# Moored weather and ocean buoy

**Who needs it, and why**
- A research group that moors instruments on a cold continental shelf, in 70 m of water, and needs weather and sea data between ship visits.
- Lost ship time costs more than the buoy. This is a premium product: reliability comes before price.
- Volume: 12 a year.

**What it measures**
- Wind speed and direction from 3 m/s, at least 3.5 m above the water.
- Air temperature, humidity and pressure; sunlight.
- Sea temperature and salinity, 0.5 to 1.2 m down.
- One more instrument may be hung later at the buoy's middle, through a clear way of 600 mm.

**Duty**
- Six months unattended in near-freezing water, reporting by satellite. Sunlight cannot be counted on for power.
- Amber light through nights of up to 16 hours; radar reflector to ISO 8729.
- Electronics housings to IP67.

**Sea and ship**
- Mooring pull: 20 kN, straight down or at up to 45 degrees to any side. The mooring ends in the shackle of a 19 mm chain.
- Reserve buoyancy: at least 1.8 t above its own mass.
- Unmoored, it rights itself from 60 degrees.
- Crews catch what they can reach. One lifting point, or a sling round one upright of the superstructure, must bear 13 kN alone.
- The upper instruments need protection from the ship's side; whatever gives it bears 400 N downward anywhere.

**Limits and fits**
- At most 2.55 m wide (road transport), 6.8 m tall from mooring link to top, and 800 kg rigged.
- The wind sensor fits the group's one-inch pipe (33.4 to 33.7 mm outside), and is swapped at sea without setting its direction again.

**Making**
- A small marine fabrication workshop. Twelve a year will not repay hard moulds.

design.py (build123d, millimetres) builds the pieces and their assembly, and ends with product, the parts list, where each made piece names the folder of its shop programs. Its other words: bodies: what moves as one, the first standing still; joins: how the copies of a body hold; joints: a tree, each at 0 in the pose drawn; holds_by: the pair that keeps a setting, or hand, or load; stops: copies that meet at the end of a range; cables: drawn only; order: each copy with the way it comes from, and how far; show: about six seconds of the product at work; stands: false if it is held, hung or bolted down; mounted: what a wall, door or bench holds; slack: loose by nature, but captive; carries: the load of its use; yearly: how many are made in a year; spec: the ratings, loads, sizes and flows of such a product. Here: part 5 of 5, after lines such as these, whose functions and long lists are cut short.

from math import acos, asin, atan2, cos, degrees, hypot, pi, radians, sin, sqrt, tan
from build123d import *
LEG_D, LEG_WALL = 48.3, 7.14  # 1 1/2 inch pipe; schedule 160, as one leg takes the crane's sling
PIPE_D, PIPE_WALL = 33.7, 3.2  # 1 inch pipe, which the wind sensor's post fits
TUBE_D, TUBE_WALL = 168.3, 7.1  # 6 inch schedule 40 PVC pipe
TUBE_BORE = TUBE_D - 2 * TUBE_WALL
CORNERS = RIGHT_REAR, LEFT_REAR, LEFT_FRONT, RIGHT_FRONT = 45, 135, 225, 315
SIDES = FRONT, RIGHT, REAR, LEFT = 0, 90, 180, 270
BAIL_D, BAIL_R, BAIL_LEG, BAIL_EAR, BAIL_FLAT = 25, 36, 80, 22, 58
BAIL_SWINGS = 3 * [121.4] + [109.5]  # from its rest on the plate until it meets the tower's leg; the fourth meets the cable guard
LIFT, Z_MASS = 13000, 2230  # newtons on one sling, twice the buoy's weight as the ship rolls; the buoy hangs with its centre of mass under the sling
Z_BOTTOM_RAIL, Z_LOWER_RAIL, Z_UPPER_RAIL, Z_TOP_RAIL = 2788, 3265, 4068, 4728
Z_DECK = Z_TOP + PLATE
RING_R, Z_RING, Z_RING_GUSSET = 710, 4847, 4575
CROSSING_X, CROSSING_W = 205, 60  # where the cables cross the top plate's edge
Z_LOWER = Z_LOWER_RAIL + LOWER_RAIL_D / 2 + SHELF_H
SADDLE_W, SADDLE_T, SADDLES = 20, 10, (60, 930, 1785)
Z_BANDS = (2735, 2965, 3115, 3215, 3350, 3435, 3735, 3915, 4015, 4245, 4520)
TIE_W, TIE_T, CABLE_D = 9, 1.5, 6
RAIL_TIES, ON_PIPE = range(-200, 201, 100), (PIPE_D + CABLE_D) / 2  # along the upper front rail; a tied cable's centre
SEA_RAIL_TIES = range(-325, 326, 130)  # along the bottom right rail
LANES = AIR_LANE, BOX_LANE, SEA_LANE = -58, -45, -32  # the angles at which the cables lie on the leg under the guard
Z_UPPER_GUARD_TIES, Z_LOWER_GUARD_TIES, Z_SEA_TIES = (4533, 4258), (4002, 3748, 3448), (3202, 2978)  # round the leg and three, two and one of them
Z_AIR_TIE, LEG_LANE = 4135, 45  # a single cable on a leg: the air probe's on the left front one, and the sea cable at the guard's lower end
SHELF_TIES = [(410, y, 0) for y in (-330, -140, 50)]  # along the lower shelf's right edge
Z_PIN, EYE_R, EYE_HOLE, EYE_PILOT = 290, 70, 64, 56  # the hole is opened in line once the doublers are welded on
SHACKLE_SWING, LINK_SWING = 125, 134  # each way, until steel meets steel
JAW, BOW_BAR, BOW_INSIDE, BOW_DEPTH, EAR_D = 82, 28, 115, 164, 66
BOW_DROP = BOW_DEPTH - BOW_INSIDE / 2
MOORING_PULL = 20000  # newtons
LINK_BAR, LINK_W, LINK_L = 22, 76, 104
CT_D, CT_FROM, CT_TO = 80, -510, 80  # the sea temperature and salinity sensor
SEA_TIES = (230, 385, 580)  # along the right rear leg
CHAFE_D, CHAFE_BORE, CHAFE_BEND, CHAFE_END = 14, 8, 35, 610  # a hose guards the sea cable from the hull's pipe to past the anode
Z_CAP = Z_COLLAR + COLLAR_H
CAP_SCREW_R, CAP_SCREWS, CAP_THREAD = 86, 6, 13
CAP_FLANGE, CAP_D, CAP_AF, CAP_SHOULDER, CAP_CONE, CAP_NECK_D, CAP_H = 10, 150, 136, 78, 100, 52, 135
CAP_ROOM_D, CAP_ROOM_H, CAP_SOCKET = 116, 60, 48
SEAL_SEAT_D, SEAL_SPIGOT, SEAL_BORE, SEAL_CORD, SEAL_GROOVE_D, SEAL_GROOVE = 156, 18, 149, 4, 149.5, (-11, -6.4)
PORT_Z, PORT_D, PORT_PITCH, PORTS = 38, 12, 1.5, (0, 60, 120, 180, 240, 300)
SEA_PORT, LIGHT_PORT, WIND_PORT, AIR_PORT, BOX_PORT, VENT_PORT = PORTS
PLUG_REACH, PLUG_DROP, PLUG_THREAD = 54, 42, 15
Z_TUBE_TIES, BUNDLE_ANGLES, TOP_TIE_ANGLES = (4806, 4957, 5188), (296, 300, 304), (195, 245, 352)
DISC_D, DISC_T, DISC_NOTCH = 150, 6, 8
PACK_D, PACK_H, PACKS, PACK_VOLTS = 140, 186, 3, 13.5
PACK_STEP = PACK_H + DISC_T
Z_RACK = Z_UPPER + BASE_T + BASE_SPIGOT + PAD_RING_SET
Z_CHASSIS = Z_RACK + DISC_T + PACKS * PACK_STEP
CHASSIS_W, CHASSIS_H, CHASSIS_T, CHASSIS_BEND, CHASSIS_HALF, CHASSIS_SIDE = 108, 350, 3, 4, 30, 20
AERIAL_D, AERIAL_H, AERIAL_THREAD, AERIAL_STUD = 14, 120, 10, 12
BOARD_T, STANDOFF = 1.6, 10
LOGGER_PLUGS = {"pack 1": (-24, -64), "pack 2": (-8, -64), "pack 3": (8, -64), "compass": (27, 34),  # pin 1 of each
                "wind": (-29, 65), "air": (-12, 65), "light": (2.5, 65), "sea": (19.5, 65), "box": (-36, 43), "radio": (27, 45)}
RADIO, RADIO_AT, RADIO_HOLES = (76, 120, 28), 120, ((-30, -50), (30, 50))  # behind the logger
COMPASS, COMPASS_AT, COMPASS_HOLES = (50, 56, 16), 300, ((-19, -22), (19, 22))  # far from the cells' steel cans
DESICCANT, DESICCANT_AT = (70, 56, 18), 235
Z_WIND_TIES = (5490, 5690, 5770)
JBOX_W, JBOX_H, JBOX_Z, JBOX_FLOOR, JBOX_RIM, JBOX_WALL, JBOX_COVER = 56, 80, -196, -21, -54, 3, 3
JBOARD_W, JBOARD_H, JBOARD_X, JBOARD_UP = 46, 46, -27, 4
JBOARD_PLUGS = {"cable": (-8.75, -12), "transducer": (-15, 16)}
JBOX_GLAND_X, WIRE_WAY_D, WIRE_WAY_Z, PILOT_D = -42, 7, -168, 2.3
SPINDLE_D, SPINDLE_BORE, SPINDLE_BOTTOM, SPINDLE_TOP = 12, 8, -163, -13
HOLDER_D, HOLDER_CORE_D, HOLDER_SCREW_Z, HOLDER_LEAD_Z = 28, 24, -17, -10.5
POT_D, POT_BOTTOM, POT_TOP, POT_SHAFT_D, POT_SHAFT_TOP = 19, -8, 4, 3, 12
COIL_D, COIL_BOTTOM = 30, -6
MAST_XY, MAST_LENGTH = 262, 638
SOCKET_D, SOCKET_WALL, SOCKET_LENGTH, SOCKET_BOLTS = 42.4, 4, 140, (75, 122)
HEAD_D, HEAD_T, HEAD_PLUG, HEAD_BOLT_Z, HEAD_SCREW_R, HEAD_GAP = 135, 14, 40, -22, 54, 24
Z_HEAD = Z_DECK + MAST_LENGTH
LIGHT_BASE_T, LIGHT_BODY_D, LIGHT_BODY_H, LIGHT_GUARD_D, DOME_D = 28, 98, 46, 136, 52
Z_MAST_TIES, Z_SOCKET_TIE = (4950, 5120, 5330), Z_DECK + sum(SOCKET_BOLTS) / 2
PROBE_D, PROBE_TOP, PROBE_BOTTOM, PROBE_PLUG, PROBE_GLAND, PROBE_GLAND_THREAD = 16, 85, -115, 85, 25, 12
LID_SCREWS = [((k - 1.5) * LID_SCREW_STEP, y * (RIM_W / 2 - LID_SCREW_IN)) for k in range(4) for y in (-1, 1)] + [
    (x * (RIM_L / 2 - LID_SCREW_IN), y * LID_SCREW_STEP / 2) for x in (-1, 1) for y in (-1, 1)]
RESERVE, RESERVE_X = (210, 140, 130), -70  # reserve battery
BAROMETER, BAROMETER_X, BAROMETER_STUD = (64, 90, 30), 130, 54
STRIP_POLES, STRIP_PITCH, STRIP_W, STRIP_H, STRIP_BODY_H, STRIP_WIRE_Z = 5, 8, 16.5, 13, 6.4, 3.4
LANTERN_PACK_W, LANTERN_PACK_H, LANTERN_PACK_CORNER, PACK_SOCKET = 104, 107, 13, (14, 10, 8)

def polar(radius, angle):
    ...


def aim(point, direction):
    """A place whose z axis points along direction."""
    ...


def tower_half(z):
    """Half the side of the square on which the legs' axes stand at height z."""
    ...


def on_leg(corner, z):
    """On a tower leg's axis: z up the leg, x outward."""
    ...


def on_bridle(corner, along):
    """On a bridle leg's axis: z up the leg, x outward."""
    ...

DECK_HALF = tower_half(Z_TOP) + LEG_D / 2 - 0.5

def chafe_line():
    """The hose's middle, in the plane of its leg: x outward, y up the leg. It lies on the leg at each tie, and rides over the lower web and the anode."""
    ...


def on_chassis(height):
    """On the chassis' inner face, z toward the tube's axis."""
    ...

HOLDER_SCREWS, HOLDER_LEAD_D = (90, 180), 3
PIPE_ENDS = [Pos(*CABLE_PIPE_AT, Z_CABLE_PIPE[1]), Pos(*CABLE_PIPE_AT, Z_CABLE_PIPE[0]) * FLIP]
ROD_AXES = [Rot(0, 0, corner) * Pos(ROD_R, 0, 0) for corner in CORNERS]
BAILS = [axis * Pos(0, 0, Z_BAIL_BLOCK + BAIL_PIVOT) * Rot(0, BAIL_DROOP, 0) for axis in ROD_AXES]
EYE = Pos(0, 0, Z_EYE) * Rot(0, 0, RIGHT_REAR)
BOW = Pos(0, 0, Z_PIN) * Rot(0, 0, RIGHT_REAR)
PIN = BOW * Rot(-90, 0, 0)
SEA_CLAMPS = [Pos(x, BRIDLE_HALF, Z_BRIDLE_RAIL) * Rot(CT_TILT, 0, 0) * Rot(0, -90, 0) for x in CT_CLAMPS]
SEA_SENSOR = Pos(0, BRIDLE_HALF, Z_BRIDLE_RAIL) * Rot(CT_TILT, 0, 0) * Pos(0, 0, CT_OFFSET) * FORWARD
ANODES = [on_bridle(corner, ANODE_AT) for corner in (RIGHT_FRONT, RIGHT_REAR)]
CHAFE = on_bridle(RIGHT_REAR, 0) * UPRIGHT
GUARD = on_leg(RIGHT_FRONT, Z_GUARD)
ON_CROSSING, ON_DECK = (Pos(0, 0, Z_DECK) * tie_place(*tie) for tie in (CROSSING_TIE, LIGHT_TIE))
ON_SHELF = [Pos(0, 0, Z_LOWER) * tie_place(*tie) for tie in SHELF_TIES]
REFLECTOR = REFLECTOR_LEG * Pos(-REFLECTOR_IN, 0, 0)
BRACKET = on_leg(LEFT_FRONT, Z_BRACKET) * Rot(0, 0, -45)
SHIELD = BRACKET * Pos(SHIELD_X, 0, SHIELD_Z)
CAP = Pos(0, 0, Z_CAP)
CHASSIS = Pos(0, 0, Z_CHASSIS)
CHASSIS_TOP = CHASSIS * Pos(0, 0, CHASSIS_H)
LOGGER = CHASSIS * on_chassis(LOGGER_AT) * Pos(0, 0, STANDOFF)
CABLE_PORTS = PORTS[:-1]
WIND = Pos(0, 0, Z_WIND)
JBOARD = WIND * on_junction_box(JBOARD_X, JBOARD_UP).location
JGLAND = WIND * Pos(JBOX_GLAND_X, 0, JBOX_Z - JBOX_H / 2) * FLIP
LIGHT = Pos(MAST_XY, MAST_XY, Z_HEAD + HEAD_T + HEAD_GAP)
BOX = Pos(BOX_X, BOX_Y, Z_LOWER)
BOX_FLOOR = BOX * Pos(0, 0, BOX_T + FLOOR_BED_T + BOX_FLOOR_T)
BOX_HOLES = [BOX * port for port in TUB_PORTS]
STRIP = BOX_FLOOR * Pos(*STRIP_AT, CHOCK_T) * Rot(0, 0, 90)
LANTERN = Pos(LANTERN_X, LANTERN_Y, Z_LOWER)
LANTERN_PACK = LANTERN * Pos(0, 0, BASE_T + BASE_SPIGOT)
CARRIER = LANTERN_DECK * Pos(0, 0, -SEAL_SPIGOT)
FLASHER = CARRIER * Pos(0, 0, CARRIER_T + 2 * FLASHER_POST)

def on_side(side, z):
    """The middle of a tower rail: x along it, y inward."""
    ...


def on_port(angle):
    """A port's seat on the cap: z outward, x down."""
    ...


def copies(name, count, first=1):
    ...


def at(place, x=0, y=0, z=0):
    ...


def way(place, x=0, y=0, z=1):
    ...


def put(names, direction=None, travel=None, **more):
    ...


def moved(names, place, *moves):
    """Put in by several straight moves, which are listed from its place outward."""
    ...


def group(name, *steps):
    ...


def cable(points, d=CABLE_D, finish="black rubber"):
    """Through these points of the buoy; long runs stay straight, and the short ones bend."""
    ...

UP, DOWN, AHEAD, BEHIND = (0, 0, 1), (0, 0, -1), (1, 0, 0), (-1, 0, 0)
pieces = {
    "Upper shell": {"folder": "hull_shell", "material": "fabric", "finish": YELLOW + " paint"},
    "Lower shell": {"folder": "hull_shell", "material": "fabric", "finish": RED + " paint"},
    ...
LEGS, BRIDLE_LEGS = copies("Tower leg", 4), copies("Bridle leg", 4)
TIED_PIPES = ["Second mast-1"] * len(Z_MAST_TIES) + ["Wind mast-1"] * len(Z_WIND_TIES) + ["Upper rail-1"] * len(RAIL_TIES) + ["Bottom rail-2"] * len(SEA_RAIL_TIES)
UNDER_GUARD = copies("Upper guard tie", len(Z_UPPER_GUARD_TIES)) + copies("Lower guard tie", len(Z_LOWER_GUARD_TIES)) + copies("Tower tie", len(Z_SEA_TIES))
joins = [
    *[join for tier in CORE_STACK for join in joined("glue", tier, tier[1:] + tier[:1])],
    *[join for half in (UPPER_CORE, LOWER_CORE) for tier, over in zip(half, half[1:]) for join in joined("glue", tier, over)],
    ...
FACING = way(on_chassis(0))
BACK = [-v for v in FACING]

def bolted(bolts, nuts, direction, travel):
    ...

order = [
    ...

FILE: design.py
    group("rack", put("Tube cap-1"), put("Cap seal-1", DOWN, 30), *[put(f"Bulkhead connector-{k}", way(on_port(a)), 30) for k, a in enumerate(CABLE_PORTS, 1)],
          put(copies("Pillar stud", 4), DOWN, 100), put(copies("Rack pillar", 4), DOWN, 100), put("@chassis", DOWN, 60),
          moved(copies("Chassis screw", 4), CHASSIS, (0, 0, -30), (0, -80, 0)),
          put(copies("Standoff", 4) + ["Compass-1", "Desiccant-1"], FACING, 100), put([*copies("Rack screw", 6), "Catalyst-1"], BACK, 30),
          put("Satellite transmitter-1", BACK, 30), put(copies("Rack screw", 2, 7), FACING, 80),
          put("Logger board-1", FACING, 60), put(copies("Logger screw", 4), FACING, 30),
          put(f"Rack disc-{PACKS + 1}", DOWN, 30), put("Rack rod-1", DOWN, 60), moved("Rack nut-2", CHASSIS, (0, 0, 15), (0, -80, 0)),
          *[put(name, DOWN, 30 + k * PACK_STEP) for k in range(PACKS, 0, -1) for name in (f"@pack {k}", f"Rack disc-{k}")],
          put("Rack nut-1", DOWN, 30)),
    put("@rack", UP, 1200), put(copies("Cap screw", CAP_SCREWS), UP, 120), put("Vent plug-1", way(on_port(VENT_PORT)), 40),
    group("wind mast", put("Wind mast-1"), put("Index pin-1", BEHIND, 50)), put("@wind mast", UP, 70), *bolted("Wind mast bolt-1", "Wind mast nut-1", (0, 1, 0), 80),

    moved("Radar reflector-1", REFLECTOR * Rot(0, 0, -45), (0, -240, 0), (500, 0, 0)), put(copies("Reflector washer", 2), way(REFLECTOR, -1, 0, 0), 50),
    *[put(f"Reflector bolt-{k}", way(REFLECTOR, z=end), 35) for k, end in ((1, 1), (2, -1))],

    group("floor", put("Box floor-1"), put([*copies("Floor stud", 4), *copies("Floor boss", 4), *copies("Battery chock", 2), "Strip pad-1", "Static boss-1"], UP, 40)),
    group("lid", put("Lid frame-1"), put(copies("Lid insert", len(LID_SCREWS)), DOWN, 20), put("Box lid-1", UP, 80)),
    group("box", put("Box tub-1"), put("Floor bed-1", in_place="poured"), put("@floor", UP, 300), put("Box gland-1", way(BOX_HOLES[0]), 60), put("Pressure port-1", way(BOX_HOLES[1]), 60),
          *[moved(f"Box gland nut-{k}", port, (0, 0, -30), (-200, 0, 0)) for k, port in enumerate(BOX_HOLES, 1)],
          put(["Reserve battery-1", "Barometer-1", "Terminal strip-1", "Hose barb-1"], UP, 300), put("Battery strap-1", UP, 300),
          *[put(names, UP, 300) for names in (copies("Floor washer", 4), copies("Floor nut", 4), copies("Strip screw", 2), "Static hose-1")],
          put("Box gasket-1", UP, 30), put(copies("Lid spacer", len(LID_SCREWS)), UP, 30), put("@lid", UP, 80),
          *[moved(f"{name}-{k}", BOX, (0, 0, -60), (x / 2, y / 2, 0)) for k, (x, y) in enumerate(LID_SCREWS, 1) for name in ("Lid washer", "Lid screw")]),
    moved("@box", BOX, (0, 0, 5), (0, -20, 0), (-110, 0, 0), (0, 600, 0)),
    moved([*copies("Box bolt", 4), "Static head-1"], BOX, (0, 0, -90), (0, 600, 0)),

    group("lantern pack", put("Lantern battery-1"), put("Battery nest-1", DOWN, 40), put("Battery nest-2", UP, 80),
          put("Battery pad-1", UP, 30), put("Catalyst-2", (0, -1, 0), 30)),
    group("can", put("Tube base-2"), put("Lantern can-1", UP, 50), put("@lantern pack", UP, 160)),
    group("flasher", put("Flasher carrier-1"), put(copies("Flasher post", 3), UP, 30), put(copies("Flasher post", 3, 4), UP, 30),
          put("Flasher board-1", UP, 30), put(copies("Flasher screw", 3), UP, 30)),
    group("lamp", put("Lantern deck-1"), put("Cap seal-2", DOWN, 30), put("Lantern lens-1", UP, 30),
          put("@flasher", DOWN, 190), put(copies("Carrier screw", 3), DOWN, 30)),
    moved("@can", LANTERN, (0, 0, 5), (-80, 0, 0), (0, -400, 0)), moved([*copies("Base bolt", 4, 5), "Relief valve-2"], LANTERN, (0, 0, -90), (0, -500, 0)),
    moved("@lamp", LANTERN, (0, 0, 25), (-100, 0, 0), (0, -400, 0)),
    moved(copies("Lantern rod", 4), LANTERN, (0, 0, -280), (0, -500, 0)), moved(copies("Lantern nut", 4), LANTERN, (0, 0, 300), (-100, 0, 0), (0, -400, 0)),
    moved(copies("Lantern nut", 4, 5), LANTERN, (0, 0, -90), (0, -500, 0)),

    group("light mast", put("Second mast-1"), put("Head plate-1", UP, 60), *bolted("Head bolt-1", "Head nut-1", BEHIND, 90),
          put(copies("Head spacer", 3), UP, 30), put(["Light sensor base-1", "Light sensor body-1", "Light sensor dome-1"], UP, 50),
          put(copies("Head screw", 3), DOWN, 70)),
    put("@light mast", UP, 160), moved(copies("Socket bolt", 2), CAP, (-70, 0, 0), (0, 600, 250)), moved(copies("Socket nut", 2), CAP, (20, 0, 0), (0, 600, 300)),

    group("shield", put("Shield plate-1"), put("Shield arm-1", way(SHIELD, z=-1), 30), put("Bracket seat-1", way(BRACKET, -1, 0, 0), 30),
          put("Probe gland-1", way(SHIELD, z=-1), 40), put("Probe gland nut-1", way(SHIELD), 30),
          put("Radiation shield-1", way(SHIELD), 40), put(copies("Shield nut", 3), way(SHIELD, z=-1), 40),
          put("Air probe-1", way(SHIELD, z=-1), 140), put("Probe plug-1", way(SHIELD, z=-1), 30)),
    put("@shield", way(BRACKET, 1, 0, 0), 40), put(copies("Seat band", 2), in_place="opened"),

    group("rotor", put("Vane rotor-1"), put(["Vane bearing inner-1", "Vane bearing outer-1"], DOWN, 30),
          put(["Vane bearing inner-2", "Vane bearing outer-2"], UP, 30)),
    group("transducer", put("Transducer holder-1"), put("Pick-up coil-1", UP, 30), put(["Potentiometer-1", "Potentiometer shaft-1"], UP, 30),
          put("Vane coupling-1", UP, 30), put("Coupling screw-1", AHEAD, 20)),
    group("body", put("Main housing-1"), put("Tail-1", BEHIND, 50), put("Nose bush-1", AHEAD, 40)),
    group("shaft", put("Propeller shaft-1"), put("Propeller hub-1", AHEAD, 60), put("Drive pin-1", (0, 1, 0), 30)),
    group("magnet", put("Magnet collar-1"), put("Magnet-1", BEHIND, 20)),
    group("nose", put("Nose cone-1"), put("Nose seal-1", BEHIND, 30), put(["Shaft bearing inner-1", "Shaft bearing outer-1"], BEHIND, 20),
          put(["Shaft bearing inner-2", "Shaft bearing outer-2"], AHEAD, 20), put("Bearing cap-1", AHEAD, 20), put("@shaft", AHEAD, 130),
          put("@magnet", BEHIND, 30), put("Collar screw-1", (0, 1, 0), 30)),
    group("wind sensor", put("Mounting post-1"), put("Band clamp-1", DOWN, 30), put("Vane spindle-1", UP, 50),
          put("Junction gland-1", DOWN, 40), moved("Junction gland nut-1", WIND, (0, 0, 10), (-40, 0, 0)),
          put("Junction board-1", BEHIND, 50), put(copies("Junction screw", 3), BEHIND, 50),
          put("Junction gasket-1", BEHIND, 20), put("Junction cover-1", BEHIND, 20), put(copies("Cover screw", 4), BEHIND, 20),
          put("@rotor", UP, 140), put("@transducer", UP, 30), *[put(f"Holder screw-{k}", (*polar(1, a), 0), 30) for k, a in enumerate(HOLDER_SCREWS, 1)],
          put("@body", UP, 80), put("@nose", AHEAD, 60), put("Propeller-1", AHEAD, 60), put("Propeller nut-1", AHEAD, 30)),
    put("@wind sensor", UP, 80),

    *[put(f"Angled plug-{k}", way(on_port(a)), 40) for k, a in enumerate(CABLE_PORTS, 1)],
    put(UNDER_GUARD, in_place="tied"),
    group("guard", put("Cable guard-1"), put(copies("Guard saddle", len(SADDLES)), way(GUARD, -1, 0, 0), 60)), put("@guard", way(GUARD, 1, 0, 0), 150),
    put([*copies("Guard band", len(Z_BANDS)), *copies("Bundle tie", 2), "Top tie-1", *copies("Pipe tie", len(TIED_PIPES)),
         "Tower tie-3", "Socket tie-1", "Crossing tie-1", "Deck tie-1", *copies("Shelf tie", len(SHELF_TIES))], in_place="tied"),

    *[put(names, way(place, 0, side, 0), 70) for k, place in enumerate(ANODES, 1)
      for names, side in ((f"Anode base-{k}", -1), (f"Anode cap-{k}", 1), (copies("Anode screw", 2, 2 * k - 1), 1))],
    moved("Chafe hose-1", ROD_AXES[0], (-150, 0, 0)), put(copies("Leg tie", len(SEA_TIES)), in_place="tied"),
    put(copies("Clamp base", 2), way(SEA_CLAMPS[0], 0, 1, 0), 80), moved("Sea sensor-1", SEA_CLAMPS[0], (0, -60, 0), (0, 0, 900)),
    *[moved(names, SEA_CLAMPS[0], (0, -100, 0), (0, 0, 900)) for names in (copies("Clamp cap", 2), copies("Clamp bolt", 6))],
    group("mooring", put("Shackle bow-1"),
          {**moved("Mooring link-1", BOW, (0, -48, 0), (0, 0, 220)), "turn": {"at": at(BOW, z=-BOW_DROP), "axis": way(BOW, 1, 0, 0), "angle": 90}}),
    put("@mooring", DOWN, 120), put("Shackle pin-1", way(PIN, z=-1), 200), put("Shackle nut-1", way(PIN), 60), put("Cotter pin-1", way(PIN, 1, 0, 0), 70),
]


def on_tube(angle, z, out=0):
    return (*polar(TUBE_D / 2 + CABLE_D / 2 + out, angle), z)


def from_port(angle):
    """The first stretch of a cable, out of its plug."""
    return [at(on_port(angle), PLUG_DROP + run, 0, PLUG_REACH) for run in (0, 15)]


def on_tower(z, lane, off=0, corner=RIGHT_FRONT):
    """A cable's middle on a tower leg, at this angle from the leg's outer side."""
    return at(on_leg(corner, z), *polar((LEG_D + CABLE_D) / 2 + off, lane))


def under_plate_tie(place, run, x=0):
    """From the tie's +y side to its -y side."""
    return [at(place, x, side * run, CABLE_D / 2 + 0.1) for side in (1, -1)]


def to_guard(lane):
    """From the top tie round the tube to the bundle, over the top plate, and onto the leg under the guard."""
    spread = LANES.index(lane) - 1
    x, start, angle = CROSSING_X + 7 * spread, TOP_TIE_ANGLES[spread + 1], BUNDLE_ANGLES[spread + 1]
    high, low = Z_TUBE_TIES[2] - 10, Z_TUBE_TIES[1] + 10
    gather = [on_tube(start + (angle - start) * sin(k * pi / 16) ** 2, high + (low - high) * k / 8, sin(k * pi / 8)) for k in range(9)]
    return [on_tube(start, Z_TUBE_TIES[2] + 24, 4), on_tube(start, Z_TUBE_TIES[2] + 10), *gather, on_tube(angle, Z_TUBE_TIES[0] - 6), on_tube(angle, Z_DECK + 18, 9), at(ON_CROSSING, CABLE_D * spread, 135, 5),
            *under_plate_tie(ON_CROSSING, 40, CABLE_D * spread), (x, -DECK_HALF - 4, Z_DECK + 6), (x + 20, -DECK_HALF - 34, Z_DECK - 40),
            on_tower(Z_RING_GUSSET + 40, lane - 15, 12), on_tower(Z_UPPER_GUARD_TIES[0] + 20, lane)]


def round_leg(z, lane, *turns):
    """Out from under the guard: down and round the leg through these angles."""
    return [on_tower(z - 22 * k, angle, min(k, 2)) for k, angle in enumerate((lane, *turns))]


def rack_wire(name, *points, pole=1, d=2.5, finish="grey plastic"):
    """From a plug of the logger board."""
    x, y = LOGGER_PLUGS[name]
    return cable([*[at(LOGGER, x + pole * POLE_STEP, y, BOARD_T + lift) for lift in (6, 22)], *points], d, finish)


def pack_lead(pack, side, colour):
    """Down through the rack discs' notches, to one pole of a battery pack."""
    x, wall, z = 8 * pack - 16 + 2 * side, -(PACK_D + TUBE_BORE) / 4 + 0.5, Z_RACK + pack * PACK_STEP
    return rack_wire(f"pack {pack}", (x, -45, Z_CHASSIS + 50), (x, wall, Z_CHASSIS + 15), (x, wall, z - 20), (x, -sqrt(PACK_D ** 2 / 4 - x ** 2), z - 40),
                     pole=(side + 1) / 2, d=2, finish=colour)

def port_lead(name, lane, *angles):
    """Up the tube's wall, clear of the aerial, and round the cap's room through these angles to its port."""
    x, *over, port = (4 * lane, *angles)
    return rack_wire(name, (LOGGER_PLUGS[name][0], -30, Z_CHASSIS + DESICCANT_AT), (x, -LEAD_WAY, Z_CHASSIS + CHASSIS_H - 30), (x, -LEAD_WAY, Z_CAP - 60),
                     (x, -50, Z_CAP - SEAL_SPIGOT - 4), *[(*polar(50, a), Z_CAP + 2 * abs(lane) + 5 * k) for k, a in enumerate(over)],
                     *[(*polar(INSIDE_CAP - run, port), Z_CAP + PORT_Z) for run in (12, 0)])


def round_chassis(side):
    """The last stretch of a lead: round one side of the chassis, and down into the transmitter."""
    top = RADIO_AT + RADIO[1] / 2
    return [at(CHASSIS, side * x, y, top + z) for x, y, z in ((52, -4, 34), (62, 20, 34), (48, 42, 30), (25, 44, 14), (25, 44, 0))]


def to_strip(pole, side):
    """The last stretch of a lead, into one pole of the terminal strip; side 1 faces the reserve battery."""
    return [at(STRIP, pole * STRIP_PITCH, side * (STRIP_W / 2 + run), STRIP_WIRE_Z + run / 8) for run in (20, 0)]


def to_transducer_plug(y, pole):
    """Over the junction board's top edge, and into a pole of its plug."""
    x, up = JBOARD_PLUGS["transducer"]
    return [at(WIND, JBOARD_X - 4, y, WIRE_WAY_Z + 3), at(JBOARD, x + pole * POLE_STEP, up + 3, BOARD_T + 14), at(JBOARD, x + pole * POLE_STEP, up, BOARD_T + 6)]


POLE_STEP, CORES = 2.5, ((-1, "red plastic"), (1, "black plastic"))
UPPER_EDGE = -tower_half(Z_UPPER_RAIL) - ON_PIPE
INSIDE_CAP, LEAD_WAY = CAP_ROOM_D / 2 - 1, DISC_D / 2 - 5
SEA_LEAD = at(SEA_SENSOR, z=CT_TO + 50)
IN_CHAFE_HOSE = [at(CHAFE, *(edge @ 0.5)) for edge in chafe_line().order_edges()]
SLING = Vector(at(on_leg(RIGHT_REAR, Z_UPPER_RAIL - PIPE_D)))

# Supply: three 13.5 V packs in the tube and the reserve in the white box feed the 12 V rail (0.5 A at most), each through a fuse and a diode
# on the logger board; its regulator gives the 5 V rail (0.01 A at most). The lantern has a 12 V pack of its own (0.09 A for 0.3 s in 6 s), on a lead
# that is long enough to unplug with the lamp lifted. Six months take 12 Ah with nights of 12 hours and 15 Ah with nights of 16, of the 17.7 Ah that this pack
# gives in the cold. Nothing is driven; there is no stop circuit.
# Mean draw: compass, air probe and barometer for 2 minutes in 10, 11 mA; sea sensor for 10 s in 10 minutes, 0.4 mA; 5 V rail, 3 mA; transmitter for 0.92 s
# in 90 s, 4 mA. That is 81 Ah in six months, of the 116 Ah that the packs give in cold water down to 1 V a cell (8.6 V on the rail).
# Wind sensor: coil to the logger's comparator, potentiometer (5 V) to an analogue input; junction board, wind cable, plug "wind".
# Air probe (12 V, switched) and light sensor: analogue inputs; plugs "air" and "light". Sea sensor and barometer (12 V, switched): serial lines; plugs "sea" and "box".
# Each supply that leaves the tube has its own fuse or limit. Two spare pins of the light port carry the service line: start, stop, set the clock, read the data.
# Satellite transmitter (12 V, 0.4 A while it sends) and compass (12 V, switched): serial lines inside the rack; plugs "radio" and "compass"; coaxial lead to the aerial.
cables = [
    cable([*from_port(AIR_PORT), *to_guard(AIR_LANE),
           *round_leg(4190, AIR_LANE, -72, -96, -115), (298, UPPER_EDGE + 3, Z_UPPER_RAIL + 32), (272, UPPER_EDGE - 1, Z_UPPER_RAIL + 10), (230, UPPER_EDGE, Z_UPPER_RAIL), (-280, UPPER_EDGE, Z_UPPER_RAIL),
           (-330, UPPER_EDGE - 8, Z_UPPER_RAIL + 18), *[on_tower(Z_AIR_TIE + run, LEG_LANE, corner=LEFT_FRONT) for run in (-20, 20)],
           on_tower(Z_AIR_TIE + 46, 15, 9, LEFT_FRONT), on_tower(Z_AIR_TIE + 56, -15, 32, LEFT_FRONT), at(SHIELD, -25, 0, PROBE_BOTTOM - PROBE_PLUG - 36),
           at(SHIELD, 0, 0, PROBE_BOTTOM - PROBE_PLUG - 14), at(SHIELD, 0, 0, PROBE_BOTTOM - PROBE_PLUG)]),
    cable([*from_port(BOX_PORT), *to_guard(BOX_LANE), *round_leg(Z_LOWER_GUARD_TIES[-1] - 10, BOX_LANE, -65, -100, -140), on_tower(Z_LOWER + 30, -195, 18),
           at(ON_SHELF[0], 4, -52, 7), *[point for place in ON_SHELF for point in under_plate_tie(place, 25)[::-1]], (411, 95, Z_LOWER + 6), (420, 118, Z_LOWER + 25), (432, 131, Z_LOWER + 62),
           (440, 140, Z_LOWER + 115), at(BOX_HOLES[0], z=65), at(BOX_HOLES[0], z=25),
           at(BOX_HOLES[0], z=-20), at(BOX_HOLES[0], 15, -8, -42), at(STRIP, 10, -62, 80), at(STRIP, 0, -52, 24), *to_strip(0, -1)]),
    cable([at(BOX_FLOOR, BAROMETER_X, 0, BAROMETER[2] + z) for z in (0, 15)] + [at(STRIP, 50, 35, 45), at(STRIP, 14, 42, 16), *to_strip(1, 1)], 3, "grey plastic"),
    cable([*from_port(SEA_PORT), *to_guard(SEA_LANE), on_tower(Z_LOWER_GUARD_TIES[-1] - 30, SEA_LANE),
           on_tower(3350, -12, 1), on_tower(3290, 25, 1), on_tower(Z_SEA_TIES[0] + 20, LEG_LANE),
           *round_leg(Z_SEA_TIES[-1] - 50, LEG_LANE, 62, 88, 108), on_tower(Z_BOTTOM_RAIL + 48, 117, 12), on_tower(Z_BOTTOM_RAIL + 18, 117, 40),
           *[at(on_side(RIGHT, Z_BOTTOM_RAIL), x, -ON_PIPE) for x in (SEA_RAIL_TIES[0] - 50, SEA_RAIL_TIES[-1] + 15)],
           at(on_side(RIGHT, Z_BOTTOM_RAIL), 400, -10, -30), *[at(PIPE_ENDS[0], z=z) for z in (70, 10)], at(PIPE_ENDS[1], z=4),
           *IN_CHAFE_HOSE, at(CHAFE, *chafe_line() @ 1), at(on_bridle(RIGHT_REAR, CHAFE_END), -44, 6, -26), at(on_bridle(RIGHT_REAR, CHAFE_END), -85, 20, -28), (SEA_LEAD[0] + 70, SEA_LEAD[1], SEA_LEAD[2] - 15),
           (SEA_LEAD[0] + 20, *SEA_LEAD[1:]), SEA_LEAD]),
    cable([*from_port(LIGHT_PORT), on_tube(LIGHT_PORT, Z_TUBE_TIES[2] + 10), on_tube(LIGHT_PORT, Z_TUBE_TIES[0] - 6), on_tube(LIGHT_PORT, Z_DECK + 18, 9),
           at(ON_DECK, 0, -110, 6), *under_plate_tie(ON_DECK, 20)[::-1], (160, 275, Z_DECK + 4), (215, 290, Z_DECK + 16), (MAST_XY - 8, MAST_XY + 30, Z_DECK + 55),
           *[(MAST_XY, MAST_XY + (SOCKET_D + CABLE_D) / 2, z) for z in (Z_SOCKET_TIE - 10, Z_DECK + SOCKET_LENGTH)],
           *[(MAST_XY, MAST_XY + ON_PIPE, z) for z in Z_MAST_TIES],
           (MAST_XY, MAST_XY + 35, Z_HEAD - 20), (MAST_XY, MAST_XY + HEAD_D / 2 + 25, Z_HEAD - 5), at(LIGHT, 0, HEAD_D / 2 + 42, -15),
           at(LIGHT, 0, HEAD_D / 2 + 30, LIGHT_BASE_T / 2), at(LIGHT, 0, HEAD_D / 2 + 18, LIGHT_BASE_T / 2)], 5),
    cable([at(on_port(WIND_PORT), -PLUG_DROP, 0, PLUG_REACH), at(on_port(WIND_PORT), -PLUG_DROP - 15, 0, PLUG_REACH), (*polar(45, WIND_PORT), Z_CAP + CAP_H),
           *[(*polar(ON_PIPE, WIND_PORT), z) for z in Z_WIND_TIES], at(JGLAND, z=45), at(JGLAND, z=20),
           at(JGLAND, z=-10), at(JBOARD, 0, JBOARD_PLUGS["cable"][1], BOARD_T + 9)], 5),
    cable([at(WIND, z=POT_BOTTOM), at(WIND, z=SPINDLE_TOP - 10), at(WIND, z=SPINDLE_BOTTOM + 2), at(WIND, -7, 0, WIRE_WAY_Z), at(WIND, JBOX_FLOOR, 0, WIRE_WAY_Z + 1),
           *to_transducer_plug(0, 1)], 2, "grey plastic"),
    *[cable([at(WIND, side / 2, 0.5 - COIL_D / 2, COIL_BOTTOM), at(WIND, side / 2, -HOLDER_D / 2 - 1.2, HOLDER_LEAD_Z + 1.5),
             at(WIND, side / 2, 2 - HOLDER_D / 2, HOLDER_LEAD_Z),
             at(WIND, side / 2, -4, HOLDER_LEAD_Z), at(WIND, side / 2, -2, SPINDLE_TOP - 5),
             at(WIND, side / 2, -2, SPINDLE_BOTTOM + 2), at(WIND, -7, -2, WIRE_WAY_Z - side / 2),
             at(WIND, JBOX_FLOOR, -2, WIRE_WAY_Z + 1 - side / 2), *to_transducer_plug(-2, 3.5 + side / 2)], 0.8, colour) for side, colour in CORES],
    port_lead("wind", -2, 235, 195, 155, WIND_PORT), port_lead("air", -1, 235, 205, AIR_PORT), port_lead("box", 0, BOX_PORT),
    port_lead("sea", 1, 305, 335, SEA_PORT), port_lead("light", 2, 305, 345, 25, LIGHT_PORT),
    rack_wire("radio", *round_chassis(1)),
    cable([*[at(CHASSIS_TOP, z=-AERIAL_STUD - run) for run in (0, 14)], at(CHASSIS, -30, -8, COMPASS_AT - 30), *round_chassis(-1)], 3),
    rack_wire("compass", at(CHASSIS, 14, -8, DESICCANT_AT), at(CHASSIS * on_chassis(COMPASS_AT), 10, -10, COMPASS[2] + 14), at(CHASSIS * on_chassis(COMPASS_AT), 10, 0, COMPASS[2])),
    *[pack_lead(k, side, colour) for k in range(1, PACKS + 1) for side, colour in CORES],
    *[cable([at(BOX_FLOOR, RESERVE_X + RESERVE[0] / 2 + run, 10 * side - 30, 100) for run in (0, 15)]
            + [at(STRIP, 4 * side - 10, 48, 35), *to_strip(side / 2 - 1.5, 1)], 2, colour) for side, colour in CORES],
    *[cable([*[at(LANTERN_PACK, side * POLE_STEP / 2, 0, LANTERN_PACK_H + PACK_SOCKET[2] + run) for run in (0, 14)],
             *[at(CARRIER, *polar(18, 90 * k), 25 + 9 * k + 1.5 * side) for k in range(13)],
             *[at(FLASHER, side * POLE_STEP / 2, 0, -run) for run in (16, 6)]], 2, colour) for side, colour in CORES],
]

product = {
    "name": "Toroid weather and ocean buoy",
    "yearly": 12,
    "pieces": pieces,
    "bodies": {
        "buoy": ["Upper shell-1"],
        "vane": ["Vane rotor-1", *copies("Vane bearing outer", 2), "Main housing-1", "Nose bush-1", "Tail-1", "Nose cone-1", "Nose seal-1", "Bearing cap-1",
                 *copies("Shaft bearing outer", 2), "Vane coupling-1", "Coupling screw-1", "Potentiometer shaft-1"],
        "propeller": ["Propeller shaft-1", *copies("Shaft bearing inner", 2), "Propeller hub-1", "Drive pin-1", "Magnet collar-1", "Collar screw-1", "Magnet-1",
                      "Propeller-1", "Propeller nut-1"],
        "shackle": ["Shackle bow-1", "Shackle pin-1", "Shackle nut-1", "Cotter pin-1"],
        "link": ["Mooring link-1"],
        **{f"bail {k}": [f"Bail-{k}", *copies("Bail pin", 2, 2 * k - 1)] for k in range(1, 5)},
    },
    "joins": joins,
    "joints": [
        {"name": "vane", "type": "hinge", "on": "buoy", "moves": "vane", "at": at(WIND), "axis": list(UP), "holds_by": "load"},
        {"name": "propeller", "type": "hinge", "on": "vane", "moves": "propeller", "at": at(WIND), "axis": list(AHEAD), "holds_by": "load"},
        {"name": "shackle", "type": "hinge", "on": "buoy", "moves": "shackle", "at": at(BOW), "axis": way(PIN),
         "range": [-SHACKLE_SWING, SHACKLE_SWING], "slack": True, "holds_by": "load"},
        {"name": "link", "type": "hinge", "on": "shackle", "moves": "link", "at": at(BOW, z=-BOW_DROP),
         "axis": way(BOW, 1, 0, 0), "range": [-LINK_SWING, LINK_SWING], "slack": True, "holds_by": "load"},
        # Nothing holds a bail: it lies on its plate by its own weight, until a line or a sling pulls it up
        *[{"name": f"bail {k}", "type": "hinge", "on": "buoy", "moves": f"bail {k}", "at": at(place), "axis": way(place, 0, -1, 0), "range": [0, swing]}
          for k, (place, swing) in enumerate(zip(BAILS, BAIL_SWINGS), 1)],
    ],
    "stops": [{"joint": f"bail {k}", "at": angle, "between": [f"Bail-{k}", stop]}
              for k, raised in enumerate(zip(BAIL_SWINGS, [*LEGS[:3], "Cable guard-1"]), 1) for angle, stop in ((0, f"Bail plate-{k}"), raised)],
    "cables": cables,
    "order": order,
    "show": [
        {"move": {"vane": 70, "propeller": 720, "shackle": 60, **{f"bail {k}": 90 for k in range(1, 5)}}, "seconds": 1.5},
        {"light": True, "move": {"vane": -60, "propeller": 1800, "shackle": -60, "link": 25, **{f"bail {k}": 0 for k in range(1, 5)}}, "seconds": 2},
        {"move": {"vane": 200, "propeller": 2880, "shackle": 20, "link": -25}, "seconds": 1.5},
        {"move": {"vane": 360, "propeller": 3600, "shackle": 0, "link": 0}, "seconds": 1.5},
    ],
    "stands": False,
    "mounted": ["Lower shell-1"],  # it is fixed to nothing: it floats on this shell, 260 deep, and rights itself from 70 degrees
    "carries": [{"on": ["Eye plate-1"], "newtons": MOORING_PULL}],
    "spec": {"grams": 660000, "size": [2300, 2300, None], "volts": PACK_VOLTS,
             "ip": 67,  # of tube, box and lantern; the wind sensor breathes through its labyrinth and its mast, and is only rain-tight
             "loads": [{"on": "Mooring link-1", "newtons": MOORING_PULL, "way": list(DOWN), "at": at(BOW, z=LINK_BAR / 2 - BOW_DEPTH - LINK_L)},
                       {"on": "Eye plate-1", "newtons": MOORING_PULL, "way": way(EYE, 0, *polar(1, -45)), "at": at(EYE, z=-EYE_HOLE / 2)},
                       {"on": "Shackle bow-1", "newtons": MOORING_PULL, "way": way(BOW, 0, *polar(1, -45)),
                        "at": at(BOW * Pos(0, 0, -BOW_DROP), 0, *polar(BOW_INSIDE / 2, -45))},
                       {"on": "Bail-1", "newtons": LIFT, "way": way(BAILS[0], 1, 0, 0), "at": at(BAILS[0], BAIL_LEG + BAIL_R - BAIL_D / 2)},
                       {"on": "Bail block-1", "newtons": LIFT, "way": list(UP), "at": at(BAILS[0])},
                       {"on": LEGS[0], "newtons": LIFT, "way": way(aim(SLING, SLING - Vector(0, 0, Z_MASS))), "at": list(SLING)},
                       {"on": "Guard ring-1", "newtons": 400, "way": list(DOWN), "at": [RING_R, 0, Z_RING + PIPE_D / 2]}]},
}
